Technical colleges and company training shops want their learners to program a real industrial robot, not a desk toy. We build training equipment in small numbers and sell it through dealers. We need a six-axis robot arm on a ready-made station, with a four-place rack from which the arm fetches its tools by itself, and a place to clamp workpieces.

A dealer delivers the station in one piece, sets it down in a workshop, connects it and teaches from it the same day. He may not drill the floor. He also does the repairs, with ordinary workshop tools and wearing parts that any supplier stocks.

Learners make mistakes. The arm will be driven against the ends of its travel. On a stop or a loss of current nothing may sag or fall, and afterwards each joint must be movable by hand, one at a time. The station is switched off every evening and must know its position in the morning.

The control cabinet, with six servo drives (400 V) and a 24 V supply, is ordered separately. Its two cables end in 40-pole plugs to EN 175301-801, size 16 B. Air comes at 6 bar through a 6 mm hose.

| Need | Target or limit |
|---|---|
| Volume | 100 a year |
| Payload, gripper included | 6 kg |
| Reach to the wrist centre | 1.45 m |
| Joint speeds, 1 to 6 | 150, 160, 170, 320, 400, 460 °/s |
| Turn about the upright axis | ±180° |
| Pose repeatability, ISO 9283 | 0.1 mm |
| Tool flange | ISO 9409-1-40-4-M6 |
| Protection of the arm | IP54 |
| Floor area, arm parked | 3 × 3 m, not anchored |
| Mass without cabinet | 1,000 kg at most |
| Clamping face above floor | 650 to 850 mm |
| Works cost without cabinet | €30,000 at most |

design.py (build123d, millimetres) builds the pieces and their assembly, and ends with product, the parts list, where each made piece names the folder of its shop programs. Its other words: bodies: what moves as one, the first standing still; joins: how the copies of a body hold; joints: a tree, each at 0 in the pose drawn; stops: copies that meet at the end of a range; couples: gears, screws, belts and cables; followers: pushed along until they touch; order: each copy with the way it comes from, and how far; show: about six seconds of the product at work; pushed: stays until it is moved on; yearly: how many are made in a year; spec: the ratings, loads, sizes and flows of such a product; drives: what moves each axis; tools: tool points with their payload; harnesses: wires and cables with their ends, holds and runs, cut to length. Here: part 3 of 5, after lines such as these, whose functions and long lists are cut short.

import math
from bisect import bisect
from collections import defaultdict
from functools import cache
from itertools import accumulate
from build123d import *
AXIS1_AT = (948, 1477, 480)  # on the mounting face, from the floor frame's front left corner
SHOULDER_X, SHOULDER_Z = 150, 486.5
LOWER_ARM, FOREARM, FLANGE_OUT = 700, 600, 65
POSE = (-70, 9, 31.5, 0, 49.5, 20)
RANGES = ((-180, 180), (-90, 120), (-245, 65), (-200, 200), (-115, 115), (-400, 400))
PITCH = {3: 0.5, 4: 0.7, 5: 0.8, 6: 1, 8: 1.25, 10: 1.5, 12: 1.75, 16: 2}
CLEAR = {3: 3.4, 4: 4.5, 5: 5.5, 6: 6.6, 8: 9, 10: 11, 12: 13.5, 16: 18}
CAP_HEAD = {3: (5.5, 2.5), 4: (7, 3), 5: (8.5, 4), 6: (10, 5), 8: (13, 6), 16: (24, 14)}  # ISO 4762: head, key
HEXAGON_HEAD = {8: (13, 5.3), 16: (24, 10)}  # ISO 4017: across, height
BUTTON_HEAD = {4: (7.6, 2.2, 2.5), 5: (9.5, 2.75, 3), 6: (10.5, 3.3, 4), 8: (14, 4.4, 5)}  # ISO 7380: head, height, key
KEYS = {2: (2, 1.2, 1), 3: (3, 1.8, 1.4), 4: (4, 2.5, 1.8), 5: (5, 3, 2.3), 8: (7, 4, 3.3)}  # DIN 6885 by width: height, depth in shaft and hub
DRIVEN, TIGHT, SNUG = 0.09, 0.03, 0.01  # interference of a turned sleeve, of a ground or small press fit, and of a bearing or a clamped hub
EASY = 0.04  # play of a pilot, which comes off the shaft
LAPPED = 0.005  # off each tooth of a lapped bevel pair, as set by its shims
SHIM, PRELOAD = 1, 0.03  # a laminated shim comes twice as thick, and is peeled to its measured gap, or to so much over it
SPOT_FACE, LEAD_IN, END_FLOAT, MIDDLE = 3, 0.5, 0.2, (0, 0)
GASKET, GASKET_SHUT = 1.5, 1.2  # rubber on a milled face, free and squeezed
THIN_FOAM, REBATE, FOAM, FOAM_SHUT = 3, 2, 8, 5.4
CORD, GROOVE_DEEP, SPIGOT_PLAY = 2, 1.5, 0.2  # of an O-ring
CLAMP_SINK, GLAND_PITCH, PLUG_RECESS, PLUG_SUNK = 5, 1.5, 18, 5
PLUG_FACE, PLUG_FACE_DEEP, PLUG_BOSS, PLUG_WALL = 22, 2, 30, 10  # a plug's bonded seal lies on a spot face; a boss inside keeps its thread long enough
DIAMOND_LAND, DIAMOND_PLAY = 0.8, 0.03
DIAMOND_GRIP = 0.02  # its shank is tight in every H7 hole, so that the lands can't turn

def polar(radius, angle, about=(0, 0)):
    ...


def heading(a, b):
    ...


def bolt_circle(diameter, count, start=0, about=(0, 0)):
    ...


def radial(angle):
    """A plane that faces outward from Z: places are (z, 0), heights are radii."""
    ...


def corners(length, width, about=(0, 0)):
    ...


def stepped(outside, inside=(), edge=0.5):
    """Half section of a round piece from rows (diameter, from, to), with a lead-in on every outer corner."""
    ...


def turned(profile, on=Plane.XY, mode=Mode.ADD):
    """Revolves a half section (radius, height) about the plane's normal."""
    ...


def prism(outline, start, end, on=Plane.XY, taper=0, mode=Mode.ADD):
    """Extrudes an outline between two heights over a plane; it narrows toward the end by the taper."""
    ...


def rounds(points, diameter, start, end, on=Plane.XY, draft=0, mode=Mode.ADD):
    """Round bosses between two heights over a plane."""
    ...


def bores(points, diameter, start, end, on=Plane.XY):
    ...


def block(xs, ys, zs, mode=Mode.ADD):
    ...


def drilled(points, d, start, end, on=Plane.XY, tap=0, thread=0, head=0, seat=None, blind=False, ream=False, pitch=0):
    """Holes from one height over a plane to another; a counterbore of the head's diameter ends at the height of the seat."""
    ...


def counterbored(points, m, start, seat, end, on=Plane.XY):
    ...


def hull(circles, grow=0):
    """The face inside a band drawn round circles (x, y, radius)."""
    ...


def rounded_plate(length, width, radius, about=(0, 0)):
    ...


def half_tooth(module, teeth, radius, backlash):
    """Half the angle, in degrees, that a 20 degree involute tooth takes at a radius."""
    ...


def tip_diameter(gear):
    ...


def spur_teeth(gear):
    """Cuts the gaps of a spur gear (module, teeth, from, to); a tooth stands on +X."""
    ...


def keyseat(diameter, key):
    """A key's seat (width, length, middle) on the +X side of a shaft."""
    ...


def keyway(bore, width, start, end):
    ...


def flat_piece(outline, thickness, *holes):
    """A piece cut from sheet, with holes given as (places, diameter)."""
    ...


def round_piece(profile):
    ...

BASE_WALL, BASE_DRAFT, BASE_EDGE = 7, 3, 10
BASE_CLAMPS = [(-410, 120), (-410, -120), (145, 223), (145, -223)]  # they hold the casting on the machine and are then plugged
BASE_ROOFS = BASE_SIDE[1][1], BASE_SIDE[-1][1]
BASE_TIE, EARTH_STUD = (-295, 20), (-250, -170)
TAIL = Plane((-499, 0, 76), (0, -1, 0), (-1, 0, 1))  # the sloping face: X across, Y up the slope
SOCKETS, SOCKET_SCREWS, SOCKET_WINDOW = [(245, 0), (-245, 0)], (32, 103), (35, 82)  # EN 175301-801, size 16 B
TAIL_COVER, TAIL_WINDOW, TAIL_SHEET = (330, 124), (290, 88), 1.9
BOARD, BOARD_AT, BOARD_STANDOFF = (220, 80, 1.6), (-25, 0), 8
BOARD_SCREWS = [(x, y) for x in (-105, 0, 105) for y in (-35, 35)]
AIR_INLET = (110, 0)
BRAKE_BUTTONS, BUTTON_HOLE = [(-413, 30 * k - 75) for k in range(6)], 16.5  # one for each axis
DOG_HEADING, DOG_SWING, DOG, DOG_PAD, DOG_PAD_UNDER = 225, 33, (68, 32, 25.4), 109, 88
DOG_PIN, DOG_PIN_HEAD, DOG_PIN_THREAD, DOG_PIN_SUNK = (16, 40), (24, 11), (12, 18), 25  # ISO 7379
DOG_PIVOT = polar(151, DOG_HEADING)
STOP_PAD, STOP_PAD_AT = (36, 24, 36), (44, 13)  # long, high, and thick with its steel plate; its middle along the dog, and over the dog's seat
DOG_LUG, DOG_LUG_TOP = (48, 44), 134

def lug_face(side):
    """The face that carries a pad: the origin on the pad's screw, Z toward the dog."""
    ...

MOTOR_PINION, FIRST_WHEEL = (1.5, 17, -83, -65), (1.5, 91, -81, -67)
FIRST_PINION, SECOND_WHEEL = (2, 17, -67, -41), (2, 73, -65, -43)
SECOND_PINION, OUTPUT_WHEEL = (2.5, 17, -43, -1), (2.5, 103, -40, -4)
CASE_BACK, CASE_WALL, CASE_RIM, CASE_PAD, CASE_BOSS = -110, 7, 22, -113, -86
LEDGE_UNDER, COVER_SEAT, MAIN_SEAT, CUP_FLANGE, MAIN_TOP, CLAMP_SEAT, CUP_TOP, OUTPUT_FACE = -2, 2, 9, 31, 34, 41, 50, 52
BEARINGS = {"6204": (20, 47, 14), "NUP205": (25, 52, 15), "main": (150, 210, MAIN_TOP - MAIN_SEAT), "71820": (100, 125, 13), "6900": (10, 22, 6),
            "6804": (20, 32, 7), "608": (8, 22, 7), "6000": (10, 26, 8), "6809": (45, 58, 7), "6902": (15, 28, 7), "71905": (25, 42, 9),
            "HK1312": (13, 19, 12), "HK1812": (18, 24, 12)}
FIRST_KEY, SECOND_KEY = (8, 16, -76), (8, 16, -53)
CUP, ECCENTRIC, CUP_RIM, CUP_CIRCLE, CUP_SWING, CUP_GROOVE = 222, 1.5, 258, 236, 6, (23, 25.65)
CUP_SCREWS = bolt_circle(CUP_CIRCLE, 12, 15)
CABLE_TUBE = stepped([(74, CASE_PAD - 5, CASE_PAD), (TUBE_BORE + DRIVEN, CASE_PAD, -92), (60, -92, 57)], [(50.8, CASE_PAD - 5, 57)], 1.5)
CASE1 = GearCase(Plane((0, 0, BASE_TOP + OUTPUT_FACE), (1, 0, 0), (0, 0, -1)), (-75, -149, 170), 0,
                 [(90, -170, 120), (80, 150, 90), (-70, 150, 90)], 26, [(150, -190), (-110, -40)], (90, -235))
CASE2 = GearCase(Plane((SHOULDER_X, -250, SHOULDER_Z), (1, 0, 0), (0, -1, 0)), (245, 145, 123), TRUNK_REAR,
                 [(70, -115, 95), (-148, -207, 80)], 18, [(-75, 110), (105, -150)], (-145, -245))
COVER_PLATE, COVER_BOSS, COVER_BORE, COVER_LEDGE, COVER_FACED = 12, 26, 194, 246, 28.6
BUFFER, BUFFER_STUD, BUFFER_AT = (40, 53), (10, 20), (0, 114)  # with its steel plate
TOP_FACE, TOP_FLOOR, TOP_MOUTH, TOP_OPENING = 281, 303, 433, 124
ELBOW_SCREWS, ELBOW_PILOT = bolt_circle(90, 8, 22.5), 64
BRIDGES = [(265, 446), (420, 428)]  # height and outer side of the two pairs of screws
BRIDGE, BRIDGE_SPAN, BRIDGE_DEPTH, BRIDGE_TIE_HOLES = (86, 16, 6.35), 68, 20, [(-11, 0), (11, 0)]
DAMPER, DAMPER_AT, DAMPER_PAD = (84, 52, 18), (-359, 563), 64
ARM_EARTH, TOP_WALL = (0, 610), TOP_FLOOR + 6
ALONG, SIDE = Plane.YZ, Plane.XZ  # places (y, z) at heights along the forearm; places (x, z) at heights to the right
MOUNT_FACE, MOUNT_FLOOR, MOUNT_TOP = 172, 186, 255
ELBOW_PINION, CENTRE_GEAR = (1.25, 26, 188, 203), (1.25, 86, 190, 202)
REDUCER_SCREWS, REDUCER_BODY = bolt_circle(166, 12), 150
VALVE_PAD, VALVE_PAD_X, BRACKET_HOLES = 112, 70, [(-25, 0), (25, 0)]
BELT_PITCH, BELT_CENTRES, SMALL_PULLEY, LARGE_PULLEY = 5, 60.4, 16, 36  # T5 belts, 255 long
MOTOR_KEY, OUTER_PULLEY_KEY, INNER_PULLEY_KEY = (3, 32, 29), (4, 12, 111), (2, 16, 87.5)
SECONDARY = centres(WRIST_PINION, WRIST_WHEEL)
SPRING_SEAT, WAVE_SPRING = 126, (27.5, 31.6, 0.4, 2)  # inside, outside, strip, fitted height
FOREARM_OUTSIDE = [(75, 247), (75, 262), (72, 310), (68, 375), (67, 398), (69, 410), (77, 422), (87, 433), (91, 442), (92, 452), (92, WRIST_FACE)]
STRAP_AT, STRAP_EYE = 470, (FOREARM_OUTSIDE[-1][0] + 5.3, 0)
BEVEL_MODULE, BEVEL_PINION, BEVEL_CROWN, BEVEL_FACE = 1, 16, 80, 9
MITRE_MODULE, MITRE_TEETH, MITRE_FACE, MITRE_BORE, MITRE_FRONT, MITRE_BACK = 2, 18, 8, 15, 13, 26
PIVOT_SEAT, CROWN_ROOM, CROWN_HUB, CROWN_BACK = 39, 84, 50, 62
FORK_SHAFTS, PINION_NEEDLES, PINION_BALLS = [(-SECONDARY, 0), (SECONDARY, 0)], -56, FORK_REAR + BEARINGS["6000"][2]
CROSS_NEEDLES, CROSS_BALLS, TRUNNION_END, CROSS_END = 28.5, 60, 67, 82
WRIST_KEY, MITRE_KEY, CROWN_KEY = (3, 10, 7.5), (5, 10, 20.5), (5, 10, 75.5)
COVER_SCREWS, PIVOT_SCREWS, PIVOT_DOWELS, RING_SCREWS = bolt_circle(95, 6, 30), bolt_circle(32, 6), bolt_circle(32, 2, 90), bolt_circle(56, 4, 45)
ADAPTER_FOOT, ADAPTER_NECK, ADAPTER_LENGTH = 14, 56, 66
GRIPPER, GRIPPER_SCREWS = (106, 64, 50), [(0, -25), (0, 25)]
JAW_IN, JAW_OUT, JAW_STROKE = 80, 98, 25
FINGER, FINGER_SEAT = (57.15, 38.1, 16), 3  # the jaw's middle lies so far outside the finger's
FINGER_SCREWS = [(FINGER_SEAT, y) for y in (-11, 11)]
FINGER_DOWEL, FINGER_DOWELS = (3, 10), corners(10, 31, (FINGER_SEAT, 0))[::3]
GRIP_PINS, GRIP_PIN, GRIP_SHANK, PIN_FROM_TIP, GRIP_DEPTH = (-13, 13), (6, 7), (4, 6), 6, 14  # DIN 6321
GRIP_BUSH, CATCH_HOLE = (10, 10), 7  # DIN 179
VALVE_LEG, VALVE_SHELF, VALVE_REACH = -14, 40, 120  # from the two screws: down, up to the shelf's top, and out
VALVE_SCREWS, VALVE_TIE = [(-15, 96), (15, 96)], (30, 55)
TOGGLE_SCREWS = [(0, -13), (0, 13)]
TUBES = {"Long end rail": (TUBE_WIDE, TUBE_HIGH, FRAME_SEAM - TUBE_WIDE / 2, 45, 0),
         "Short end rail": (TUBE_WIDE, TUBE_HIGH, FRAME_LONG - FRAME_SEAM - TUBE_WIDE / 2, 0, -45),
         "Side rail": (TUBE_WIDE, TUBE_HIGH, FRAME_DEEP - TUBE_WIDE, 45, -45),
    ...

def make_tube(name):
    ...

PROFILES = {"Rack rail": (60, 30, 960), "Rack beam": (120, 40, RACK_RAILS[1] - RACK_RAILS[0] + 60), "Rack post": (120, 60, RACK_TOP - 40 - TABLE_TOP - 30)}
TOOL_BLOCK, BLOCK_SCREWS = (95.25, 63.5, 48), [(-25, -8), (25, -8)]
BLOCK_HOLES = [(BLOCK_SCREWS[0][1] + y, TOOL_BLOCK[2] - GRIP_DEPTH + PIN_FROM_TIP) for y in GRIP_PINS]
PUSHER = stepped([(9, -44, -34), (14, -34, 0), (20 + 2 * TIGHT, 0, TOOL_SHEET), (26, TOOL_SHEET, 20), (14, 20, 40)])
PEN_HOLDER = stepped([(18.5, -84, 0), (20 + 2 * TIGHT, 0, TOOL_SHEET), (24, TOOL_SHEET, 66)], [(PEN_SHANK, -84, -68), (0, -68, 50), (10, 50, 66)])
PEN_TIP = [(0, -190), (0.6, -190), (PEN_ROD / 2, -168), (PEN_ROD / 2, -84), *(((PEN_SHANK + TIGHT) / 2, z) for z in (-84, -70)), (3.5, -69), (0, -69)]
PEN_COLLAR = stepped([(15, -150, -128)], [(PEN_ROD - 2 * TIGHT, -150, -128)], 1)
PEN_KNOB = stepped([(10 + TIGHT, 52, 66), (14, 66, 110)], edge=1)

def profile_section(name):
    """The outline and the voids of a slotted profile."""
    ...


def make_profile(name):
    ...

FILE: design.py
def make_tool_block():
    with BuildPart() as grip:
        prism(Pos(0, BLOCK_SCREWS[0][1]) * Face.make_rect(*TOOL_BLOCK[:2]), 0, TOOL_BLOCK[2])
        counterbored(BLOCK_SCREWS, 5, TOOL_BLOCK[2], 24, 0)
        side = TOOL_BLOCK[0] / 2
        drilled(BLOCK_HOLES, GRIP_BUSH[0], side, side - GRIP_BUSH[1] - 1, ALONG, blind=True, ream=True)
        drilled(BLOCK_HOLES, CATCH_HOLE, -side, GRIP_PIN[1] + 1 - side, ALONG, blind=True)
    return grip.part


def make_pusher():
    return round_piece(PUSHER)


def make_pen_holder():
    return round_piece(PEN_HOLDER)


def make_pen_tip():
    return round_piece(PEN_TIP)


def make_pen_collar():
    return round_piece(PEN_COLLAR)


def make_pen_knob():
    return round_piece(PEN_KNOB)


# ---------------------------------------------------------------- standard parts and bought units
def hexagon(across):
    return Face(Wire.make_polygon(bolt_circle(across / math.cos(math.pi / 6), 6)))


def make_screw(kind, m, length):
    shank = [(0, -length), (m / 2 - 0.1 * m, -length), (m / 2, 0.1 * m - length), (m / 2, 0)]
    with BuildPart() as screw:
        if kind == "ISO4017":
            turned([*shank, (0, 0)])
            prism(hexagon(HEXAGON_HEAD[m][0]), 0, HEXAGON_HEAD[m][1])
        else:
            head, high, key = BUTTON_HEAD[m] if kind == "ISO7380" else (CAP_HEAD[m][0], m, CAP_HEAD[m][1])
            crown = [(head / 2, 0.15 * high), (0.42 * head, 0.6 * high), (0.6 * key, high)] if kind == "ISO7380" else [(head / 2, 0.9 * high), (0.45 * head, high)]
            turned([*shank, (head / 2, 0), *crown, (0, high)])
            prism(hexagon(key), high / 2, high, mode=Mode.SUBTRACT)
    return screw.part


def make_ring(bore, outside, length):
    """A washer, shim, spacer or buffer; without a bore, a dowel pin."""
    return round_piece(stepped([(outside, 0, length)], [(bore, 0, length)] if bore else [], min(0.5, length / 10)))


def make_diamond_dowel(d, length, shank):
    """Beyond its round shank it is relieved to two lands, which face along Y."""
    land, waist = DIAMOND_LAND / 2, 0.32 * d
    half = [(land, -d), (land, land / 4 - d / 2), (waist, 0), (land, d / 2 - land / 4), (land, d)]
    with BuildPart() as dowel:
        turned(stepped([(d - DIAMOND_PLAY, 0, length)]))
        prism(Face(Wire.make_polygon(half + [(-x, -y) for x, y in half])), shank - 1, length, mode=Mode.INTERSECT)
        turned(stepped([(d + DIAMOND_GRIP, 0, shank)]))
    return dowel.part


def make_set_screw(m, length):
    with BuildPart() as screw:
        turned(stepped([(m, -length, 0)], edge=0.1 * m))
        prism(hexagon(m / 2), -length / 3, 0, mode=Mode.SUBTRACT)
    return screw.part


def make_key(width, length):
    with BuildPart() as key:
        prism(hull([(0, side * (length - width) / 2, (width + SNUG) / 2) for side in (-1, 1)]), 0, KEYS[width][0], Plane.YZ)
    return key.part


def make_bearing_ring(size, ring):
    """The rolling elements are drawn as one ridge on the inner ring."""
    bore, outside, width = BEARINGS[size]
    pitch, ball, middle = (bore + outside) / 4, min((outside - bore) / 8, 0.3 * width), width / 2
    edge = min(1, 0.06 * width)
    seat, land, way = (bore / 2, pitch - 0.3, 1) if ring == "inner" else (outside / 2, pitch + 0.3, -1)
    track = [(land, middle - ball), (pitch + ball, middle), (land, middle + ball)]
    return round_piece([(seat, edge), (seat + way * edge, 0), (land, 0), *track, (land, width), (seat + way * edge, width), (seat, width - edge)])


def make_lip_seal(shaft, outside, width):
    """The open side with the lip faces +Z; the rubber jacket is 0.2 over its seat."""
    section = [(0.93, 0), (1, 0.1), (1, 0.9), (0.93, 1), (0.74, 1), (0.72, 0.28), (0.36, 0.28), (0.36, 0.6), (0.44, 0.7), (0.3, 0.95), (0, 0.72), (0.18, 0.28), (0.2, 0)]
    return round_piece([(shaft / 2 + a * (outside + 0.2 - shaft) / 2, b * width) for a, b in section])


def make_o_ring(bore, cord):
    with BuildPart() as ring:
        Torus((bore + cord) / 2, cord / 2)
    return ring.part


def make_hexagon_part(m, thread, across, high, nose=0, bore=0):
    """An oil plug, a standoff or, with a nose and a bore, a push-in fitting."""
    with BuildPart() as part:
        prism(hexagon(across), 0, high)
        rounds([MIDDLE], m, 0, -thread)
        if nose:
            rounds([MIDDLE], across - 0.5, high, high + nose)
            bores([MIDDLE], bore, 3, high + nose)
            bores([MIDDLE], 2.4, -thread, 3)
    return part.part


def make_bulkhead_union():
    with BuildPart() as union:
        prism(hexagon(17), 0, 5)
        rounds([MIDDLE], 12, -14, 16)
        bores([MIDDLE], 6, -14, 16)
    return union.part


def make_nut(m, across, high):
    return flat_piece(hexagon(across), high, ([MIDDLE], m))


def make_shoulder_screw():
    (shoulder, length), (head, high), (m, thread) = DOG_PIN, DOG_PIN_HEAD, DOG_PIN_THREAD
    with BuildPart() as screw:
        turned(stepped([(m, -thread, 0), (shoulder - EASY / 2, 0, length), (head, length, length + high)]))
        prism(hexagon(8), length + high / 2, length + high, mode=Mode.SUBTRACT)
    return screw.part


def make_stop_pad():
    with BuildPart() as pad:
        prism(rounded_plate(*STOP_PAD[:2], 3), 0, STOP_PAD[2])
        bores([MIDDLE], 6, 0, 8)
    return pad.part


def make_stud_buffer():
    return round_piece(stepped([(BUFFER_STUD[0], -BUFFER_STUD[1], 0), (BUFFER[0], 0, BUFFER[1])], edge=1))


def make_wave_spring():
    """Three waves, drawn 0.1 into both faces that they press on."""
    inside, outside, strip, fitted = WAVE_SPRING
    rise = fitted + 0.2 - strip
    rims = [Edge.make_spline([(*polar(d / 2, a), rise * math.sin(math.radians(1.5 * a)) ** 2 - 0.1) for a in range(0, 360, 10)], periodic=True) for d in (inside, outside)]
    with BuildPart() as spring:
        add(Solid.extrude(Face.make_surface_from_curves(*rims), (0, 0, strip)))
    return spring.part


def make_locating_pin(diamond):
    (head, high), (shank, sunk) = GRIP_PIN, GRIP_SHANK
    with BuildPart() as pin:
        turned(stepped([(shank + 2 * SNUG, -sunk, 0), (head - SNUG, 0, high - 3), (head - 2, high - 0.1, high)], edge=0.3))
        if diamond:
            prism(Face(Wire.make_polygon([(3.4, 0), (0, 2.2), (-3.4, 0), (0, -2.2)])), 0, high, mode=Mode.INTERSECT)
            turned(stepped([(shank + 2 * SNUG, -sunk, 0)], edge=0.3))
    return pin.part


def make_gland(m, across, thread, bore):
    """Drawn as one, with its cap nut tightened and its insert shut on the lead."""
    with BuildPart() as gland:
        turned(stepped([(m, -thread, 0), (across, 0, 1), (m, 1, 16), (across - 1, 16, 20)], edge=1))
        for start, end in ((1, 5), (8, 16)):
            prism(hexagon(across), start, end)
        bores([MIDDLE], m - 4, -thread, 8)
        bores([MIDDLE], bore, 8, 20)
    return gland.part


EARTH_COLLAR, EARTH_LEVEL = 4, 7


def make_earth_stud(terminals):
    """Each ring terminal lies under a toothed washer and a nut of its own."""
    with BuildPart() as stud:
        add(make_hexagon_part(6, 10, 13, EARTH_COLLAR))
        rounds([MIDDLE], 6, EARTH_COLLAR, EARTH_COLLAR + terminals * EARTH_LEVEL + 3)
        for k in range(terminals):
            seat = EARTH_COLLAR + k * EARTH_LEVEL
            rounds([MIDDLE], 12, seat + 1.2, seat + 2)
            prism(hexagon(10), seat + 2, seat + EARTH_LEVEL)
    return stud.part


BUTTON_TABS, BUTTON_DEPTH = {"NC": -4, "COM": 0, "NO": 4}, 33


def make_brake_button():
    """The button lies sunk in its guard collar; it is drawn at rest, as one with its body."""
    with BuildPart() as body:
        turned(stepped([(14, -26, -15), (16, -15, 0), (19, 0, 4)], [(0, -26, 0), (12.6, 0, 4)]))
        turned(stepped([(12, -1, 3)]))
        for x in BUTTON_TABS.values():
            block((x - 0.25, x + 0.25), (-1.4, 1.4), (-BUTTON_DEPTH, -26))
    return body.part


def make_cable_bush(hole, bore):
    return round_piece(stepped([(1.025 * hole, -8, 0.5), (hole + 6, 0.5, 3)], [(hole - 2, -8, 1), (bore, 1, 3)]))


def make_hose_strap():
    """One loop goes round the forearm's bell, the other round the two air tubes."""
    bell = FOREARM_OUTSIDE[-1][0]
    with BuildPart() as strap:
        rounds([MIDDLE], 2 * bell + 2.6, -2.4, 2.4)
        rounds([STRAP_EYE], 11, -2.4, 2.4)
        bores([MIDDLE], 2 * bell, -2.4, 2.4)
        bores([STRAP_EYE], 8, -2.4, 2.4)
    return strap.part


# watts: frame, length, pilot, pilot's height, bolt circle, bolt hole, flange, shaft
MOTORS = {1800: (110, 200, 95, 5, 130, 9, 12, 22), 750: (80, 146, 70, 3, 90, 5.5, 8, 19), 200: (60, 112, 50, 3, 70, 5, 7, 9)}
BRAKE_TORQUE = {1800: 15, 750: 4, 200: 1.3}
BRAKE_FROM, RESOLVER_FROM = 0.6, 0.82  # shares of a motor's length
PLUG_SPACING, PLUG_BOX = 26, 16


def motor_body(watts, start, end):
    frame, length, _, _, circle, hole, _, _ = MOTORS[watts]
    with BuildSketch() as section:
        Rectangle(frame - 1, frame - 1)
        Rectangle(circle - 1.7 * hole - 3, circle - 1.7 * hole - 3, rotation=45, mode=Mode.INTERSECT)
    with BuildPart() as body:
        prism(section.sketch, -start * length, -end * length)
        chamfer(body.edges().group_by(Axis.Z)[0], 1)
    return body.part


def make_motor_stator(watts):
    frame, length, pilot, high, circle, hole, flange, shaft = MOTORS[watts]
    with BuildPart() as stator:
        with BuildSketch():
            Rectangle(frame, frame)
            Circle(circle / 2 + 0.9 * hole, mode=Mode.INTERSECT)
        extrude(amount=-flange)
        add(motor_body(watts, 0, BRAKE_FROM))
        rounds([MIDDLE], pilot - EASY, 0, high)
        bores(bolt_circle(circle, 4, 45), hole, 0, -flange)
        bores([MIDDLE], shaft + 0.06, high, -length)
        bores([MIDDLE], frame / 2 + 1, -0.12 * length, -0.52 * length)
    return stator.part


def make_motor_brake(watts):
    frame, length, *_, shaft = MOTORS[watts]
    with BuildPart() as brake:
        add(motor_body(watts, BRAKE_FROM, RESOLVER_FROM))
        bores([MIDDLE], shaft + 1, 0, -length)
        bores([MIDDLE], 0.7 * frame + 2, -BRAKE_FROM * length, -BRAKE_FROM * length - 5)
    return brake.part


def make_motor_resolver(watts):
    """The end cap with its two sockets: round ones beside the large motor, latching ones on the end of the others."""
    frame, length, *_, shaft = MOTORS[watts]
    with BuildPart() as cap:
        add(motor_body(watts, RESOLVER_FROM, 1))
        bores([MIDDLE], shaft + 1, 0, 6 - length)
        if watts == 1800:
            block((frame / 2 - 2, frame / 2 + 2 * PLUG_BOX), (-PLUG_SPACING, PLUG_SPACING), (4 - length, 32 - length))
            sockets = [(frame / 2 + PLUG_BOX, side * PLUG_SPACING / 2) for side in (-1, 1)]
            bores(sockets, 17, 32 - length, 22 - length)
            rounds(sockets, 12, 22 - length, 32 - length)
        else:
            for side, (long, wide) in ((1, (14.4, 10.2)), (-1, (16.4, 7.4))):
                prism(Pos(0, side * PLUG_SPACING / 2) * Face.make_rect(long, wide), -length, 5 - length, mode=Mode.SUBTRACT)
    return cap.part


def make_motor_rotor(watts, pinion=None, face=0, reach=0):
    """With its brake disc, and with the pinion that the motor comes with."""
    frame, length, *_, shaft = MOTORS[watts]
    core, disc = (-0.52 * length + 0.05, -0.12 * length - 0.05), -BRAKE_FROM * length
    rows = [(shaft, 8 - length, disc - 4.7), (0.7 * frame, disc - 4.7, disc - 0.3), (shaft, disc - 0.3, core[0]), (frame / 2, *core)]
    with BuildPart() as rotor:
        if pinion:
            start, end = pinion[2] - face, pinion[3] - face
            turned(stepped([*rows, (shaft, core[1], start), (tip_diameter(pinion), start, end)]))
            spur_teeth((*pinion[:2], start, end))
        else:
            turned(stepped([*rows, (shaft, core[1], reach)]))
            keyseat(shaft, MOTOR_KEY)
    return rotor.part


REDUCER_RATIO, REDUCER_FLANGE = 36.57, 270


def make_reducer_case():
    with BuildPart() as case:
        turned(stepped([(143, 208, MOUNT_TOP - 13), (REDUCER_BODY - EASY, MOUNT_TOP - 13, MOUNT_TOP), (182, MOUNT_TOP, REDUCER_FLANGE), (150, REDUCER_FLANGE, 278)],
                       [(120.06, 208, 225), (130.06, 225, 260), (120.06, 260, 278)]))
        bores(REDUCER_SCREWS, CLEAR[6], MOUNT_TOP, REDUCER_FLANGE)
    return case.part


def make_reducer_output():
    with BuildPart() as output:
        turned(stepped([(120, 208, 225.03), (130, 225.03, 259.97), (120, 259.97, TOP_FACE), (ELBOW_PILOT - EASY, TOP_FACE, 287)],
                       [(60.06, 208, 225), (66.06, 225, 240), (44, 240, 287)]))
        bores(ELBOW_SCREWS, 8, TOP_FACE, TOP_FACE - 16)
    return output.part


def make_reducer_input():
    with BuildPart() as gear:
        turned(stepped([(tip_diameter(CENTRE_GEAR), *CENTRE_GEAR[2:]), (60, CENTRE_GEAR[3], 225.03), (66, 225.03, 239.97)], [(46, CENTRE_GEAR[2], 239.97)]))
        spur_teeth(CENTRE_GEAR)
    return gear.part


def bevel_gear(module, teeth, mate, face, front, back, phase=0):
    """A straight bevel gear with its apex at the origin; front and back complete its half section on both sides of the root cone."""
    cone, distance = math.atan2(teeth, mate), module * math.hypot(teeth, mate) / 2
    virtual, toe = teeth / math.cos(cone), 1 - face / distance

    def on_back_cone(height, across=0):
        return Vector(distance * math.sin(cone) + height * math.cos(cone), across, distance * math.cos(cone) - height * math.sin(cone))

    pitch = module * virtual / 2
    flank = [polar(r, half_tooth(module, virtual, r, LAPPED)) for r in (pitch + module * h for h in (-1.5, -0.45, 0, 0.5, 0.95))]
    heel = [on_back_cone(x - pitch, side * y) for side, run in ((1, flank), (-1, flank[::-1])) for x, y in run]
    tooth = Solid.make_loft([Wire.make_polygon([p * share for p in heel]) for share in (toe + 0.004, 0.996)], ruled=True)
    root = on_back_cone(-1.25 * module)
    turned([*front, (root.X * toe, root.Z * toe), (root.X, root.Z), *back])
    add([Rot(0, 0, phase + k * 360 / teeth) * tooth for k in range(teeth)], clean=False)


def make_crown_gear(keyed):
    """The keyed one is a cup that reaches back over the hollow trunnion, with two holes for a puller."""
    hub, back, foot, end = (z - SECONDARY for z in (CROWN_HUB, CROWN_BACK, TRUNNION_END + SHIM, CROSS_END))
    teeth, bore = (BEVEL_MODULE, BEVEL_CROWN, BEVEL_PINION, BEVEL_FACE), (MITRE_BORE - SNUG) / 2
    with BuildPart() as crown:
        if keyed:
            bevel_gear(*teeth, [(bore, foot), (11.5, foot), (11.5, foot + 1.5), (13, foot + 3), (13, foot + 6), (27, foot + 6), (27, 9), (30, 9)], [(39.7, back), (33, back + 4), (33, end), (bore, end)])
            keyway(MITRE_BORE, CROWN_KEY[0], foot, end)
            bores(bolt_circle(40, 2, 90), 6, foot, end)
        else:
            bevel_gear(*teeth, [(6, hub), (25, hub), (25, 9), (30, 9)], [(39.7, back), (6, back)])
            bores(PIVOT_SCREWS, CLEAR[4], hub, back)
            bores(PIVOT_DOWELS, 5, hub, back)
    return crown.part


def make_bevel_pinion(wheel_at, phase):
    """On its shaft, which is the needles' ground raceway and ends in a key seat and an M4 thread."""
    end, shoulder, raceway = FOREARM - wheel_at, -PINION_BALLS - SHIM, BEARINGS["HK1312"][0] / 2
    with BuildPart() as pinion:
        bevel_gear(BEVEL_MODULE, BEVEL_PINION, BEVEL_CROWN, BEVEL_FACE, [(0, 31.4)], [(raceway, 43), (raceway, shoulder), (5, shoulder), (5, end - 0.3), (0, end - 0.3)], phase)
        keyseat(10, (*WRIST_KEY[:2], end - WRIST_KEY[2]))
        bores([MIDDLE], 4, end, end - 10)
    return pinion.part


def make_mitre_gear():
    bore = MITRE_BORE / 2
    with BuildPart() as gear:
        bevel_gear(MITRE_MODULE, MITRE_TEETH, MITRE_TEETH, MITRE_FACE, [(bore, MITRE_FRONT), (10.6, MITRE_FRONT)], [(14, 22), (14, MITRE_BACK), (bore, MITRE_BACK)])
        keyway(MITRE_BORE, MITRE_KEY[0], MITRE_FRONT - 1, MITRE_BACK)
    return gear.part


PULLEY_HUB, PULLEY_LONG, BELT_WIDE = 6, 19, 10


def pulley_radius(teeth):
    return teeth * BELT_PITCH / (2 * math.pi) - 0.42


def make_pulley(teeth, bore, key):
    """A key takes the torque, and a set screw keeps its place. Only the small one has flanges, so the belt slides onto the large one."""
    radius = pulley_radius(teeth)
    rim = [(2 * radius + 4, PULLEY_HUB, 7), (2 * radius, 7, 18), (2 * radius + 4, 18, PULLEY_LONG)] if teeth == SMALL_PULLEY else [(2 * radius, PULLEY_HUB, PULLEY_LONG)]
    with BuildPart() as pulley:
        turned(stepped([(bore + 12, 0, PULLEY_HUB), *rim], [(bore + 0.02, 0, PULLEY_LONG)], 0.3))
        bores(bolt_circle(2 * radius, teeth), 2.6, *rim[len(rim) // 2][1:])
        keyway(bore, key, 0, PULLEY_LONG)
        bores([(PULLEY_HUB / 2, 0)], 3, 0, bore / 2 + 7, radial(90))
    return pulley.part


def make_belt():
    """Its teeth are drawn on the free spans only."""
    wheels = [(0, 0, pulley_radius(LARGE_PULLEY)), (BELT_CENTRES, 0, pulley_radius(SMALL_PULLEY))]
    with BuildPart() as belt:
        prism(hull(wheels, 1.2), 0, BELT_WIDE)
        prism(hull(wheels), 0, BELT_WIDE, mode=Mode.SUBTRACT)
        spans = hull(wheels).edges().filter_by(GeomType.LINE)
        rounds([tuple(span.position_at(0.5 + k * BELT_PITCH / span.length))[:2] for span in spans for k in range(-3, 4)], 2.2, 0, BELT_WIDE)
    return belt.part


GRIPPER_RODS = [(12, 13), (-12, 37)]
GRIPPER_PORTS = [(20, 25), (40, 25)]


def make_gripper_body():
    long, wide, high = GRIPPER
    with BuildPart() as body:
        prism(rounded_plate(long, wide, 3), 0, high)
        for side in (1, -1):
            rods = [(side * y, z) for y, z in GRIPPER_RODS]
            bores(rods, 12.06, 0, side * long, Plane.YZ)
            bores(rods, 16.06, side * 10, side * (2 - JAW_STROKE), Plane.YZ)
        counterbored(GRIPPER_SCREWS, 6, high, 41, 0)
        bores(GRIPPER_PORTS, 5, wide / 2, wide / 2 - 6, Plane.XZ)
    return body.part


def make_gripper_jaw():
    with BuildPart() as jaw:
        prism(rounded_plate(JAW_OUT - JAW_IN, GRIPPER[1] - 6, 2, ((JAW_IN + JAW_OUT) / 2, 0)), 2, GRIPPER[2] + 1)
        rounds(GRIPPER_RODS, 12, 10, JAW_IN, Plane.YZ)
        rounds(GRIPPER_RODS, 16, 2, 10, Plane.YZ)
        for places, d, depth in ((FINGER_SCREWS, 5, 12), (FINGER_DOWELS, FINGER_DOWEL[0], 6)):
            bores([((JAW_IN + JAW_OUT) / 2 - FINGER_SEAT + x, y) for x, y in places], d, GRIPPER[2] + 1, GRIPPER[2] + 1 - depth)
    return jaw.part


VALVE, VALVE_PORTS = (72, 22, 35), (-27, 0, 27)
CHECK_VALVE = 28  # its height over the valve's inlet


def make_valve():
    with BuildPart() as valve:
        prism(rounded_plate(*VALVE[:2], 2), 0, VALVE[2])
        bores([(x, 0) for x, _ in VALVE_SCREWS], CLEAR[4], 0, VALVE[2])
        bores([(x, 0) for x in VALVE_PORTS], 5, VALVE[2], VALVE[2] - 8)
        bores([(x, 12) for x in VALVE_PORTS[::2]], 5, -VALVE[1] / 2, 6 - VALVE[1] / 2, SIDE)  # exhausts
    return valve.part


def make_valve_coil():
    with BuildPart() as coil:
        prism(rounded_plate(40, VALVE[1], 3, (-VALVE[0] / 2 - 20, 0)), 3, 52)
    return coil.part


SOCKET_HIGH, PLUG_HIGH, PLUG_GLAND = 27, 76, (0, -74, 51)


def make_panel_socket():
    with BuildPart() as socket:
        prism(rounded_plate(43.4, 113, 4), 0, 5)
        prism(rounded_plate(43, 93.5, 6), 5, SOCKET_HIGH)
        prism(rounded_plate(34, 84, 3), SOCKET_HIGH - 12, SOCKET_HIGH, mode=Mode.SUBTRACT)
        prism(rounded_plate(*SOCKET_WINDOW, 3), 0, 4, mode=Mode.SUBTRACT)
        bores(corners(*SOCKET_SCREWS), CLEAR[4], 0, 5)
    return socket.part


def make_cable_plug():
    with BuildPart() as plug:
        prism(rounded_plate(43, 93.5, 7), 0, PLUG_HIGH)
        fillet(plug.edges().group_by(Axis.Z)[-1], 6)
        prism(rounded_plate(34 + TIGHT, 84 + TIGHT, 3), -12, 0)
        rounds([(0, PLUG_GLAND[2])], 28, 44, -PLUG_GLAND[1], Plane.XZ)
        rounds([(-30, 8), (30, 8)], 6, -26, 26, Plane.YZ)
    return plug.part


def make_damper():
    with BuildPart() as damper:
        prism(rounded_plate(*DAMPER[:2], 7), 0, DAMPER[2], taper=5)
        counterbored([MIDDLE], 8, DAMPER[2], 11, 0)
    return damper.part


def make_slot_nut():
    with BuildPart() as nut:
        half = [(3.9, 1.2), (3.9, 0), (6.75, 0), (6.75, -4), (4.35, -6.4)]
        prism(Face(Wire.make_polygon([(-y, z) for y, z in half] + half[::-1])), -11, 11, Plane.YZ)
        bores([MIDDLE], 8, -7, 2)
    return nut.part


CORNER_LEG, CORNER_WALL, CORNER_HOLE = 57, 6, 30


def make_corner_bracket():
    with BuildPart() as bracket:
        prism(Face(Wire.make_polygon([(0, 0), (CORNER_LEG, 0), (CORNER_LEG, CORNER_WALL), (CORNER_WALL, CORNER_LEG), (0, CORNER_LEG)])), -27, 27, Plane.XZ)
        block((CORNER_WALL, 70), (-22, 22), (CORNER_WALL, 70), Mode.SUBTRACT)
        bores([(CORNER_HOLE, 0)], CLEAR[8], 0, CORNER_WALL)
        bores([(0, CORNER_HOLE)], CLEAR[8], 0, CORNER_WALL, Plane.YZ)
    return bracket.part


def make_end_cap(name):
    wide, high, _ = PROFILES[name]
    with BuildPart() as cap:
        prism(rounded_plate(wide, high, 3), 0, 4)
        for void in profile_section(name)[1][-4:]:
            prism(Face(Wire.make_polygon(void).offset_2d(TIGHT / 2, Kind.INTERSECTION)), 0, -8)
    return cap.part


def make_toggle_clamp():
    with BuildPart() as clamp:
        prism(rounded_plate(40, 38, 3), 0, 3)
        prism(Face(Wire.make_polygon([(-18, 3), (18, 3), (14, 36), (30, 52), (30, 60), (0, 52), (-12, 46), (-62, 46), (-62, 34), (-16, 34)])), -5, 5, Plane.XZ)
        rounds([(-30, 0)], 6, 6, 60)
        rounds([(-30, 0)], 14, 0, 8)
        bores(TOGGLE_SCREWS, CLEAR[5], 0, 3)
    return clamp.part


def make_toggle_handle():
    with BuildPart() as handle:
        block((30, 112), (-8, 8), (46, 66))
        fillet(handle.edges(), 5)
    return handle.part


# ---------------------------------------------------------------- parts list
ORANGE, STEEL, GEAR_STEEL, LIGHT_CASTING, LIGHT_BAR = "#f5480a paint", "mild steel S235", "case-hardening steel 16MnCr5", "aluminium A356", "aluminium 6061-T6"
MADE = {
    ("cast iron", ORANGE): ["Base", "Shoulder housing"],
    ("ductile iron", ORANGE): ["Bottom gear cover", "Side gear cover", "Lower arm"],
    (LIGHT_CASTING, ORANGE): ["Cable cover", "Elbow housing", "Rear cover", "Reducer mount", "Gear case", "Forearm tube", "Wrist fork"],
    (LIGHT_BAR, ORANGE): ["Lower hub cap", "Upper hub cap", "Gear plate", "Tilt housing", "Wrist cover"],
    (LIGHT_BAR, "aluminium"): ["Motor bracket", "Tool adapter", "Finger", "Fixture plate", "Tool nest", "Tool plate", "Tool block", "Pusher", "Pen collar"],
    (LIGHT_BAR, "black paint"): ["Pen holder"],
    ("aluminium 6063-T6", "aluminium"): list(PROFILES),
    (GEAR_STEEL, "steel"): ["First shaft", "Second shaft", "Output gear", "Seal sleeve", "Roll shaft", "Inner pinion", "Cross shaft", "Forearm sleeve"],
    ("alloy steel 42CrMo4", "steel"): ["First wheel", "Second wheel", "Roll idler", "Roll wheel", "Wrist wheel",
                                       "Outer shaft", "Inner shaft", "Flange shaft", "Drive trunnion", "Hollow trunnion"],
    ("alloy steel 42CrMo4", ORANGE): ["Stop pin", "Elbow stop pin", "Stop dog"],
    ("steel C45", "steel"): ["Cable tube", "Elbow cable tube", "Wrist spacer", "Bracket post", "Guide sleeve"],
    ("steel C45", ORANGE): ["Eccentric cup", "Stop post", "Flange ring"],
    (STEEL, "zinc steel"): ["Washer ring", "Cable bridge", "Bearing retainer", "Bearing keeper", "Trunnion keeper", "Nut plate", "Bottom plate", "Valve bracket"],
    (STEEL, ORANGE): [*TUBES, "Tail cover", "Foot plate", "Gusset", "Prop gusset", "Table top", "Robot plate", "Stand plate", "Side housing face", "Side housing shell", "Riser"],
    ("stainless steel 303", "stainless steel"): ["Pen tip"],
    ("brass C360", "brass"): ["Pen knob"],
    ("rubber", "black rubber"): ["Foot pad", "Tail gasket", "Rear gasket"],
    ("foam", "black rubber"): ["Foot seal", "Cover gasket", "Bottom gasket"],
    ("FR4", "green plastic"): ["Measurement board"],
}
PIECES = {name: {"folder": name.lower().replace(" ", "_"), "material": material, "finish": finish} for (material, finish), names in MADE.items() for name in names}
MAKERS = {name: (make_tube, name) if name in TUBES else (make_profile, name) if name in PROFILES else (globals()["make_" + entry["folder"]],) for name, entry in PIECES.items()}
PLACES, BODIES, JOINS, JOINTS, COUPLES, STOPS = defaultdict(list), defaultdict(list, station=[]), [], [], [], []
DRIVES, MOTOR_ENDS, EARTH_STUDS = {}, {}, {}


def buy(name, sold_as, maker, *sizes, **facts):
    PIECES[name], MAKERS[name] = {"bought": sold_as, **facts}, (maker, *sizes)
    return name


def screw(m, length, kind="ISO4762"):
    label = {"ISO4762": "Cap screw", "ISO7380": "Button screw", "ISO4017": "Bolt"}[kind]
    return buy(f"{label} M{m}x{length}", f"{kind} M{m}x{length}", make_screw, kind, m, length, finish="blackened steel" if kind == "ISO4762" and m != 6 else "zinc steel")


@cache
def shape(name):
    maker, *sizes = MAKERS[name]
    return maker(*sizes)


def threads(points, m, start, end, on=Plane.XY, male=False, pitch=0):
    return [{"male": male, "d": m, "pitch": pitch or PITCH[m], "from": list(on.from_local_coords((*p, start))), "to": list(on.from_local_coords((*p, end)))} for p in points]


# ---------------------------------------------------------------- assembly
# Every face joint of an oil room gets liquid flange sealant; every plug, and every thread that opens into one, gets thread sealant.
# Shaft end screws, set screws and the crown's screws get thread locker
FLIP, UPRIGHT = Rot(180, 0, 0), Rot(0, -90, 0)
UP, DOWN = (0, 0, 1), (0, 0, -1)
BASE = Pos(*AXIS1_AT)
SHOULDER = BASE * Rot(0, 0, POSE[0])
ARM = SHOULDER * Pos(SHOULDER_X, 0, SHOULDER_Z) * Rot(0, POSE[1], 0)
ELBOW = ARM * Pos(0, 0, LOWER_ARM) * Rot(0, POSE[2], 0)
FORK = ELBOW * Rot(POSE[3], 0, 0) * Pos(FOREARM, 0, 0)
TILT = FORK * Rot(0, POSE[4], 0)
FLANGE = TILT * ALONG.location * Rot(0, 0, POSE[5])
PACK, MOUNT = ELBOW * ALONG.location, ELBOW * SIDE.location
ROLLED = PACK * Rot(0, 0, POSE[3])
HAND = FLANGE * Pos(0, 0, FLANGE_OUT + ADAPTER_LENGTH)
SLOPE, SIDE_CASE = BASE * TAIL.location, SHOULDER * CASE2.plane.location
HOOD, TAIL_LID = SIDE_CASE * Pos(0, 0, -FOAM_SHUT), SLOPE * Pos(0, 0, GASKET_SHUT)
VALVE_BRACKET = ELBOW * Pos(VALVE_PAD_X, VALVE_PAD, 0)
VALVE_SEAT = VALVE_BRACKET * Pos(0, VALVE_SCREWS[0][1], VALVE_SHELF)


def point(frame, *local):
    return [round(v, 3) for v in (frame * Pos(*local)).position]


def toward(frame, *local):
    return [round(v, 6) for v in ((frame * Pos(*local)).position - frame.position).normalized()]


def at(frame, place=(0, 0), height=0, turn=0):
    return frame * Pos(*place, height) * Rot(0, 0, turn)


def meshed(turn, teeth, mate_teeth, bearing):
    """How a gear is turned that meshes with one at this turn, and lies from it at this bearing."""
    return bearing + 180 - 180 / mate_teeth - (turn - bearing) * teeth / mate_teeth


def hinge(name, on, moves, frame, axis=UP, **more):
    JOINTS.append({"name": name, "type": "hinge", "on": on, "moves": moves, "at": point(frame, 0, 0, 0), "axis": toward(frame, *axis), **more})


def main_axis(number, on, moves, frame, axis):
    hinge(f"axis {number}", on, moves, frame, axis, range=[end - POSE[number - 1] for end in RANGES[number - 1]])


def geared(follows, drive, ratio, *between, **more):
    COUPLES.append({"follows": follows, "drive": drive, "ratio": ratio, "between": list(between), **more})

class Bench:
    """A sub-assembly. Each call places copies, gives them to a body and adds their step to the order of assembly."""

    def __init__(self, name):
        self.name, self.steps = name, []

    def place(self, piece, body, frame, to=None, by="press"):
        PLACES[piece].append(frame)
        copy = f"{piece}-{len(PLACES[piece])}"
        BODIES[body].append(copy)
        JOINS.extend([copy, other, by] for other in ([to] if isinstance(to, str) else to or []))
        return copy

    def step(self, copies, frame, way, travel):
        started = any("put" in step for step in self.steps)
        self.steps.append({"put": copies, **({"from": toward(frame, *way), "travel": travel} if started else {})})

    def path(self, copies, frame, moves):
        self.steps.append({"put": copies, "path": [[math.hypot(*move) * v for v in toward(frame, *move)] for move in moves]})

    def fit(self, piece, body, frame, way=UP, travel=150, to=None, by="press"):
        copy = self.place(piece, body, frame, to, by)
        self.step([copy], frame, way, travel)
        return copy

    def lead_in(self, piece, body, frame, *moves, to=None, by="press"):
        """A copy that comes round a corner; the moves go from its place outward."""
        copy = self.place(piece, body, frame, to, by)
        self.path([copy], frame, moves)
        return copy

    def fit_all(self, piece, body, frame, points, travel=60, to=None, way=UP):
        copies = [self.place(piece, body, at(frame, p), to) for p in points]
        self.step(copies, frame, way, travel)
        return copies

    def take(self, other, frame, way=UP, travel=200):
        self.steps.append({"group": other.name, "steps": other.steps})
        self.step(["@" + other.name], frame, way, travel)

    def take_round(self, other, frame, *moves):
        self.steps.append({"group": other.name, "steps": other.steps})
        self.path(["@" + other.name], frame, moves)

    def screws(self, m, length, body, frame, points, height, side=1, kind="ISO4762"):
        """Screws whose heads bear at a height, from above or (side -1) from below."""
        seat = at(frame, height=height) * (FLIP if side < 0 else Location())
        return self.fit_all(screw(m, length, kind), body, seat, [(x, side * y) for x, y in points], length + 10)

    def dowels(self, d, length, body, frame, points, height, to, way=UP):
        piece = buy(f"Dowel {d}x{length}", f"ISO2338 {d}x{length}", make_ring, 0, d, length)
        return self.fit_all(piece, body, at(frame, height=height), points, 40, to, way)

    def dowel_pair(self, d, length, shank, body, face, points, to):
        """A round and a diamond dowel, each sunk by its shank in a joint face; the lands stand square to the line between them."""
        self.dowels(d, length, body, face, points[:1], -shank, to)
        piece = buy(f"Diamond dowel {d}x{length}", f"hardened diamond locating pin {d} x {length}, shank {d + DIAMOND_GRIP:g} x {shank}, {d - DIAMOND_PLAY:g} over lands of {DIAMOND_LAND}",
                    make_diamond_dowel, d, length, shank, material="tool steel", finish="ground steel")
        self.fit(piece, body, at(face, points[1], -shank, heading(*points)), UP, 40, to)

    def key(self, key, diameter, body, frame, shaft):
        width, length, middle = key
        piece = buy(f"Key {width}x{length}", f"parallel key DIN 6885 A {width} x {KEYS[width][0]} x {length}", make_key, width, length, material="steel C45", finish="steel")
        return self.fit(piece, body, frame * Pos(diameter / 2 - KEYS[width][1], 0, middle), (1, 0, 0), 15, shaft)

    def bearing(self, size, frame, way, outer, inner):
        """outer and inner: the body of each ring, and the copy that it is pressed to."""
        kind = {"main": "crossed roller bearing", "NUP205": "cylindrical roller bearing NUP205", "6804": "ball bearing 6804-2RS C3",
                "71820": "angular contact ball bearing 71820", "71905": "angular contact ball bearing 71905, matched for preload"}.get(size, f"ball bearing {size} C3")
        sold_as = "{}, {} x {} x {}".format(kind, *BEARINGS[size])
        rings = [self.place(buy(f"Bearing {size} {ring} ring", sold_as, make_bearing_ring, size, ring, material="bearing steel", finish="ground steel"), body, frame, seat)
                 for ring, (body, seat) in (("outer", outer), ("inner", inner))]
        self.step(rings, frame, way, 80)

    def needles(self, size, body, frame, way, to):
        """Cup and needles are drawn as one ring."""
        bore, outside, width = BEARINGS[size]
        piece = buy(f"Needle bearing {size}", f"drawn cup needle bearing {size}, {bore} x {outside} x {width}", make_ring, bore + TIGHT, outside, width, material="bearing steel", finish="ground steel")
        return self.fit(piece, body, frame, way, 100, to)

    def shim(self, bore, outside, body, frame, way, preload=0):
        piece = buy(f"Shim {bore}x{outside}", f"laminated shim {bore} x {outside}, peeled at assembly from twice its fitted thickness", make_ring, bore + 0.2, outside, SHIM + preload,
                    material="spring steel", finish="steel")
        return self.fit(piece, body, at(frame, height=-preload / 2), way, 100)

    def buffer(self, pin, outside, length, body, frame, to):
        piece = buy(f"Stop buffer {outside}", f"polyurethane buffer ring {pin - 1} x {outside} x {length}, 90 Shore A", make_ring, pin - 1, outside, length, material="rubber", finish="#c8380a plastic")
        return self.fit(piece, body, frame, UP, 60, to)

    def seal(self, sizes, body, frame, way, to):
        piece = buy("Lip seal {}x{}".format(*sizes), "rotary shaft seal {} x {} x {}, type A, nbr".format(*sizes), make_lip_seal, *sizes, material="rubber", finish="black rubber")
        return self.fit(piece, body, frame, way, 80, to)

    def plugs(self, body, frame, points):
        piece = buy("Oil plug", "screw plug M8 with bonded seal", make_hexagon_part, 8, 6.5, 13, 5, material="mild steel", finish="zinc steel", threads=threads([MIDDLE], 8, 0, -6.5, male=True))
        return self.fit_all(piece, body, frame, points, 20)

    def flush_plugs(self, body, frame, points):
        return self.fit_all(buy("Flush plug", "ISO4026 M8x6", make_set_screw, 8, 6), body, frame, points, 20)

    def o_ring(self, root, body, frame, gripping=None):
        return self.fit(buy(f"O-ring {root:g}", f"ORING {root:g}x{CORD}", make_o_ring, root, CORD, material="rubber NBR"), body, frame, DOWN, 30, gripping)

    def capped(self, piece, bore, body, frame, gripping=None):
        """A cover with an O-ring on its spigot; without screws, the squeezed ring holds it."""
        lid, root = Bench(f"{piece.lower()} {len(PLACES[piece]) + 1}"), bore - 2 * GROOVE_DEEP
        lid.fit(piece, body, frame)
        lid.o_ring(root, body, at(frame, height=-4.2), gripping)
        self.take(lid, frame)

    def tie_bar(self, length, body, frame, *moves):
        piece = buy(f"Tie bar {length}", f"hexagon standoff M6 x {length}, male", make_hexagon_part, 6, 10, 10, length, material="mild steel", finish="zinc steel",
                    threads=threads([MIDDLE], 6, 0, -10, male=True))
        return self.lead_in(piece, body, frame, (0, 0, 12), *moves)

    def earth_stud(self, name, terminals, body, frame, *moves):
        label, nuts = (("Earth stud", "a toothed washer and nut"), ("Double earth stud", "two toothed washers and nuts"))[terminals - 1]
        piece = buy(label, f"brass earth stud M6 with {nuts}", make_earth_stud, terminals, material="brass", finish="brass", threads=threads([MIDDLE], 6, 0, -10, male=True))
        EARTH_STUDS[name] = self.lead_in(piece, body, frame, (0, 0, 30), *moves), frame

    def bush(self, hole, bore, body, frame, to):
        piece = buy(f"Cable bush {hole}", f"split rubber grommet for a {hole} mm hole", make_cable_bush, hole, bore, material="rubber", finish="black rubber")
        return self.fit(piece, body, frame, UP, 20, to)

    def gland(self, m, bore, body, frame, points):
        across, thread, kind = {12: (15, 6, "cable gland"), 25: (29, 8, "split conduit gland")}[m]
        piece = buy(f"Gland M{m} for {bore}", f"{kind} M{m} x {GLAND_PITCH}, IP66, with sealing washer, clamped on {bore} mm", make_gland, m, across, thread, bore,
                    material="PA6", finish="black plastic", threads=threads([MIDDLE], m, 0, -thread, male=True, pitch=GLAND_PITCH))
        return self.fit_all(piece, body, frame, points, 20)

    def cable_tube(self, piece, profile, body, frame, to):
        """With a grommet in each mouth."""
        tube, hole, heights = self.fit(piece, body, frame, DOWN, 200, to), round(2 * min(profile)[0]), [z for _, z in profile]
        for mouth in (at(frame, height=min(heights)) * FLIP, at(frame, height=max(heights))):
            self.bush(hole, hole - 3, body, mouth, tube)

    def end_screw(self, m, body, frame, travel=30):
        outside, thickness, length = {4: (16, 1.5, 8), 5: (19, 2, 12)}[m]
        washer = buy(f"End washer M{m}", f"shaft end washer {m + 0.3} x {outside} x {thickness}", make_ring, m + 0.3, outside, thickness, material="mild steel", finish="zinc steel")
        self.fit(washer, body, frame, UP, travel)
        self.fit(screw(m, length, "ISO7380"), body, at(frame, height=thickness), UP, travel)

    def fitting(self, tube, body, frame, points):
        piece = buy(f"Air fitting {tube}", f"push-in pneumatic fitting M5, {tube} mm tube, straight", make_hexagon_part, 5, 4, tube + 6, 8, 10, tube, material="brass", finish="nickel",
                    threads=threads([MIDDLE], 5, 0, -4, male=True))
        return self.fit_all(piece, body, frame, points, 20)

    def motor(self, number, watts, body, frame, turn, *shaft):
        """A servo motor as one unit; turn is its rotor's, against the frame."""
        sold_as = f"AC servo motor {watts} W, 400 V, 3000 rpm rated and 4500 at most, with shaft seal, resolver and 24 V holding brake of {BRAKE_TORQUE[watts]} N m"
        length, grams = MOTORS[watts][1], {1800: 7600, 750: 3300, 200: 1350}[watts]
        facts = dict(material="steel", finish=ORANGE if watts == 1800 else "black paint")
        fixed = [buy(f"Motor {watts} W stator", sold_as, make_motor_stator, watts, grams=0.56 * grams, **facts),
                 buy(f"Motor {watts} W brake", sold_as, make_motor_brake, watts, grams=0.16 * grams, **facts),
                 buy(f"Motor {watts} W resolver", sold_as, make_motor_resolver, watts, grams=0.06 * grams, **facts)]
        rotor = buy(f"Motor {watts} W {'pinion ' if shaft[0] else ''}rotor", sold_as, make_motor_rotor, watts, *shaft, grams=0.22 * grams, material="steel", finish="steel")
        copies = [*(self.place(piece, body, frame) for piece in fixed), self.place(rotor, f"rotor {number}", at(frame, turn=turn))]
        self.step(copies, frame, DOWN, 80)
        hinge(f"motor {number}", body, f"rotor {number}", at(frame, height=-0.3 * length))
        DRIVES[number], MOTOR_ENDS[number] = [copies[0], copies[3]], (copies[2], frame, watts)
        return copies[3]


def gear_train(bench, number, case, cover_piece, output, output_turn, sense):
    """Fills one oil room of the shoulder. output: the body that the output gear is screwed to. Gives the turn of the motor's pinion."""
    frame, housing = SHOULDER * case.plane.location, "Shoulder housing-1"
    cover, gear = f"{cover_piece}-1", f"Output gear-{number}"
    second_turn = meshed(output_turn, OUTPUT_WHEEL[1], SECOND_PINION[1], heading((0, 0), case.second))
    first_turn = meshed(second_turn, SECOND_WHEEL[1], FIRST_PINION[1], heading(case.second, case.first))
    rotor_turn = meshed(first_turn, FIRST_WHEEL[1], MOTOR_PINION[1], case.motor_angle)
    lid = Bench(f"gear cover {number}")
    lid.fit(cover_piece, "shoulder", frame)
    # Each shaft gets both its bearings under the press, by their inner rings. The gears then overlap the bearings, so the train is meshed in a nest,
    # goes into the cover as one, and with it into the housing. Cover and housing are warmed to 70 C, at which the outer rings slide into their seats.
    cluster = Bench(f"gear train {number}")
    for stage, place, turn, size, key, seat in (("First", case.first, first_turn, "6204", FIRST_KEY, 25), ("Second", case.second, second_turn, "NUP205", SECOND_KEY, 30)):
        body, axle = f"{stage.lower()} shaft {number}", at(frame, place, 0, turn)
        pair = Bench(body)
        shaft = pair.fit(f"{stage} shaft", body, axle)
        pair.key(key, seat, body, axle, shaft)
        pair.fit(f"{stage} wheel", body, axle, DOWN, 80, shaft)
        pair.bearing(size, at(frame, place, CASE_BOSS - BEARINGS[size][2]), DOWN, ("shoulder", housing), (body, shaft))
        pair.bearing(size, at(frame, place, COVER_SEAT), UP, ("shoulder", cover), (body, shaft))
        cluster.take(pair, frame, (*polar(1, heading(case.first, case.second)), 0))
        hinge(body, "shoulder", body, at(frame, place, -42))
    hub = at(frame, turn=output_turn)
    cluster.fit("Output gear", output, hub, (*polar(1, heading(case.second, MIDDLE) - output_turn), 0), 200)
    seat, cartridge, root = at(frame, case.cup_seat[0], 0, case.cup_turn), Bench(f"main bearing {number}"), CUP - 2 * GROOVE_DEEP
    cup = cartridge.fit("Eccentric cup", "shoulder", seat)
    cartridge.bearing("main", at(frame, height=MAIN_SEAT), DOWN, ("shoulder", cup), (output, gear))
    cartridge.o_ring(root, "shoulder", at(seat, height=sum(CUP_GROOVE) / 2))
    lid.take(cartridge, frame)
    lid.take(cluster, frame, DOWN)
    lid.shim(150, 168, output, at(hub, height=MAIN_TOP), UP, PRELOAD)
    lid.fit("Seal sleeve", output, hub, UP, 60, gear)
    lid.seal((170, 200, 12), "shoulder", at(frame, height=CUP_TOP - 1) * FLIP, DOWN, cup)
    lid.seal((60, 80, 8), output, at(frame, height=56) * FLIP, DOWN, gear)
    bench.dowel_pair(8, 24, 13, "shoulder", frame, case.dowels, housing)
    bench.take(lid, frame)
    bench.screws(8, 25, "shoulder", frame, case.screws, COVER_PLATE)
    # The mesh is set here, and the cup is then clamped. Under the shoulder its screws have hexagon heads, which a flat spanner reaches in service.
    bench.fit_all(buy("Washer M8", "ISO7089 M8", make_ring, 8.4, 16, 1.6), "shoulder", at(seat, height=CLAMP_SEAT), CUP_SCREWS)
    bench.screws(8, 25, "shoulder", seat, CUP_SCREWS, CLAMP_SEAT + 1.6, kind="ISO4017" if case is CASE1 else "ISO4762")
    bench.cable_tube("Cable tube", CABLE_TUBE, "shoulder", frame, housing)
    bench.plugs("shoulder", at(frame, height=COVER_PLATE - PLUG_FACE_DEEP), [case.drain])
    bench.flush_plugs("shoulder", at(frame, height=CASE_BACK) * FLIP, [(x, -y) for x, y in case.plugs])  # the backs stay as cast, so these seal in the thread
    geared(f"second shaft {number}", f"axis {number}", -sense * OUTPUT_WHEEL[1] / SECOND_PINION[1], f"Second shaft-{number}", gear)
    geared(f"first shaft {number}", f"second shaft {number}", -SECOND_WHEEL[1] / FIRST_PINION[1], f"First shaft-{number}", f"Second wheel-{number}")
    return rotor_turn


def shoulder_motor(bench, number, case, rotor_turn):
    frame, turn = SHOULDER * case.plane.location, case.sockets
    rotor = bench.motor(number, 1800, "shoulder", at(frame, case.motor, CASE_PAD, turn), rotor_turn - turn, MOTOR_PINION, CASE_PAD)
    bench.screws(8, 25, "shoulder", frame, case.motor_screws, CASE_PAD - MOTORS[1800][6], -1)
    geared(f"motor {number}", f"first shaft {number}", -FIRST_WHEEL[1] / MOTOR_PINION[1], rotor, f"First wheel-{number}")


def base_unit():
    bench = Bench("base")
    bench.fit("Base", "station", BASE)
    bench.tie_bar(70, "station", at(BASE, BASE_TIE, 92) * FLIP, (0, 0, 100))
    bench.earth_stud("base", 2, "station", at(BASE, EARTH_STUD, 92) * FLIP)
    socket = buy("Panel socket", "heavy-duty panel socket size 16 B, 40 poles and earth, 500 V 16 A, with gasket", make_panel_socket, material="aluminium", finish="#b9c3d6 paint", grams=260)
    for place in SOCKETS:
        bench.fit(socket, "station", at(SLOPE, place))
        bench.screws(4, 12, "station", SLOPE, corners(*SOCKET_SCREWS, place), 5)
    for roof, places in zip(BASE_ROOFS, (BASE_CLAMPS[:2], BASE_CLAMPS[2:])):
        bench.flush_plugs("station", at(BASE, height=roof), places)
    button = buy("Brake button", "panel push button 16 mm, momentary, changeover, 3 A, IP65, with guard collar and panel seal", make_brake_button, material="stainless steel 304", finish="stainless steel",
                 grams=16, threads=threads([MIDDLE], 16, 0, -15, male=True, pitch=1))
    nut = buy("Brake button nut", "panel nut M16 x 1", make_nut, 16, 19, 3, material="brass", finish="nickel", threads=threads([MIDDLE], 16, 0, 3, pitch=1))
    for place in BRAKE_BUTTONS:
        seat = at(BASE, place, BASE_ROOFS[0])
        bench.fit(button, "station", seat, UP, 50)
        bench.fit(nut, "station", at(seat, height=-BASE_WALL) * FLIP, UP, 40)
    pad = buy("Stop pad", "polyurethane buffer pad 36 x 24 x 30, 95 Shore A, bonded to a 6 mm steel plate with M6 thread", make_stop_pad, material="rubber", finish="#c8380a plastic",
              grams=70, threads=threads([MIDDLE], 6, 0, 8))
    for side in (-1, 1):
        face = BASE * lug_face(side).location
        STOPS.append({"joint": "stop dog", "at": side * DOG_SWING, "between": ["Stop dog-1", bench.fit(pad, "station", face, (0, side, 0), 40)]})
        bench.screws(6, 50, "station", face, [MIDDLE], -DOG_LUG[1], -1)
    pivot = at(BASE, DOG_PIVOT, DOG_PAD, DOG_HEADING)
    bench.fit("Stop dog", "stop dog", pivot)
    bench.fit(buy("Shoulder screw", "shoulder screw {} x {}, M12, ISO 7379, 12.9".format(*DOG_PIN), make_shoulder_screw, material="alloy steel", finish="blackened steel",
                  threads=threads([MIDDLE], DOG_PIN_THREAD[0], 0, -DOG_PIN_THREAD[1], male=True)), "station", at(pivot, height=-DOG_PIN_SUNK), UP, 80)
    hinge("stop dog", "station", "stop dog", at(pivot, height=DOG[2] / 4), range=[-DOG_SWING, DOG_SWING])
    return bench


def tail_unit():
    """It lifts off on its leads, with the board and its cells."""
    tail = Bench("tail cover")
    tail.fit("Tail cover", "station", TAIL_LID)
    inside = at(TAIL_LID, BOARD_AT) * FLIP
    post = buy("Board standoff", "round standoff M3 x 8, tapped through", make_ring, 3, 6, BOARD_STANDOFF, material="brass", finish="brass", threads=threads([MIDDLE], 3, 0, BOARD_STANDOFF))
    tail.fit_all(post, "station", inside, BOARD_SCREWS)
    tail.screws(3, 5, "station", inside, BOARD_SCREWS, -TAIL_SHEET, -1)
    tail.fit("Measurement board", "station", at(inside, height=BOARD_STANDOFF))
    tail.screws(3, 5, "station", inside, BOARD_SCREWS, BOARD_STANDOFF + BOARD[2])
    brass, inlet = dict(material="brass", finish="nickel"), at(TAIL_LID, AIR_INLET)
    union = buy("Bulkhead union", "push-in bulkhead union M12, 6 mm tube", make_bulkhead_union, **brass, threads=threads([MIDDLE], 12, 0, -10, male=True))
    tail.fit(union, "station", at(inlet, height=TAIL_SHEET), UP, 40)
    tail.fit(buy("Bulkhead nut", "thin brass nut M12", make_nut, 12, 17, 4, **brass, threads=threads([MIDDLE], 12, 0, 4)), "station", inlet * FLIP, UP, 30)
    return tail


def lower_arm_unit():
    bench = Bench("lower arm")
    bench.fit("Lower arm", "lower arm", ARM)
    side_on = ARM * Plane.XZ.location
    bench.earth_stud("arm", 2, "lower arm", at(side_on, ARM_EARTH, TOP_WALL), (0, LOWER_ARM - ARM_EARTH[1], 0), (0, 0, 120))
    # The bridges really come in with the harness, already tied to it, and are then screwed from outside
    for (height, side), hub in zip(BRIDGES, (0, LOWER_ARM)):
        bench.lead_in("Cable bridge", "lower arm", at(side_on, (0, height), side - BRIDGE_DEPTH - BRIDGE[2]), (0, 0, -25), (0, hub - height, 0), (0, 0, 150))
        bench.screws(6, 25, "lower arm", side_on, [(x * BRIDGE_SPAN / 2, height) for x in (-1, 1)], side - 3)
    pad = at(ARM * Plane.YZ.location, DAMPER_AT, DAMPER_PAD)
    bench.fit(buy("Damper", "polyurethane stop buffer 84 x 52 x 18 with steel insert", make_damper, material="rubber", finish="black rubber"), "lower arm", pad)
    bench.screws(8, 30, "lower arm", pad, [MIDDLE], 11, kind="ISO7380")
    return bench
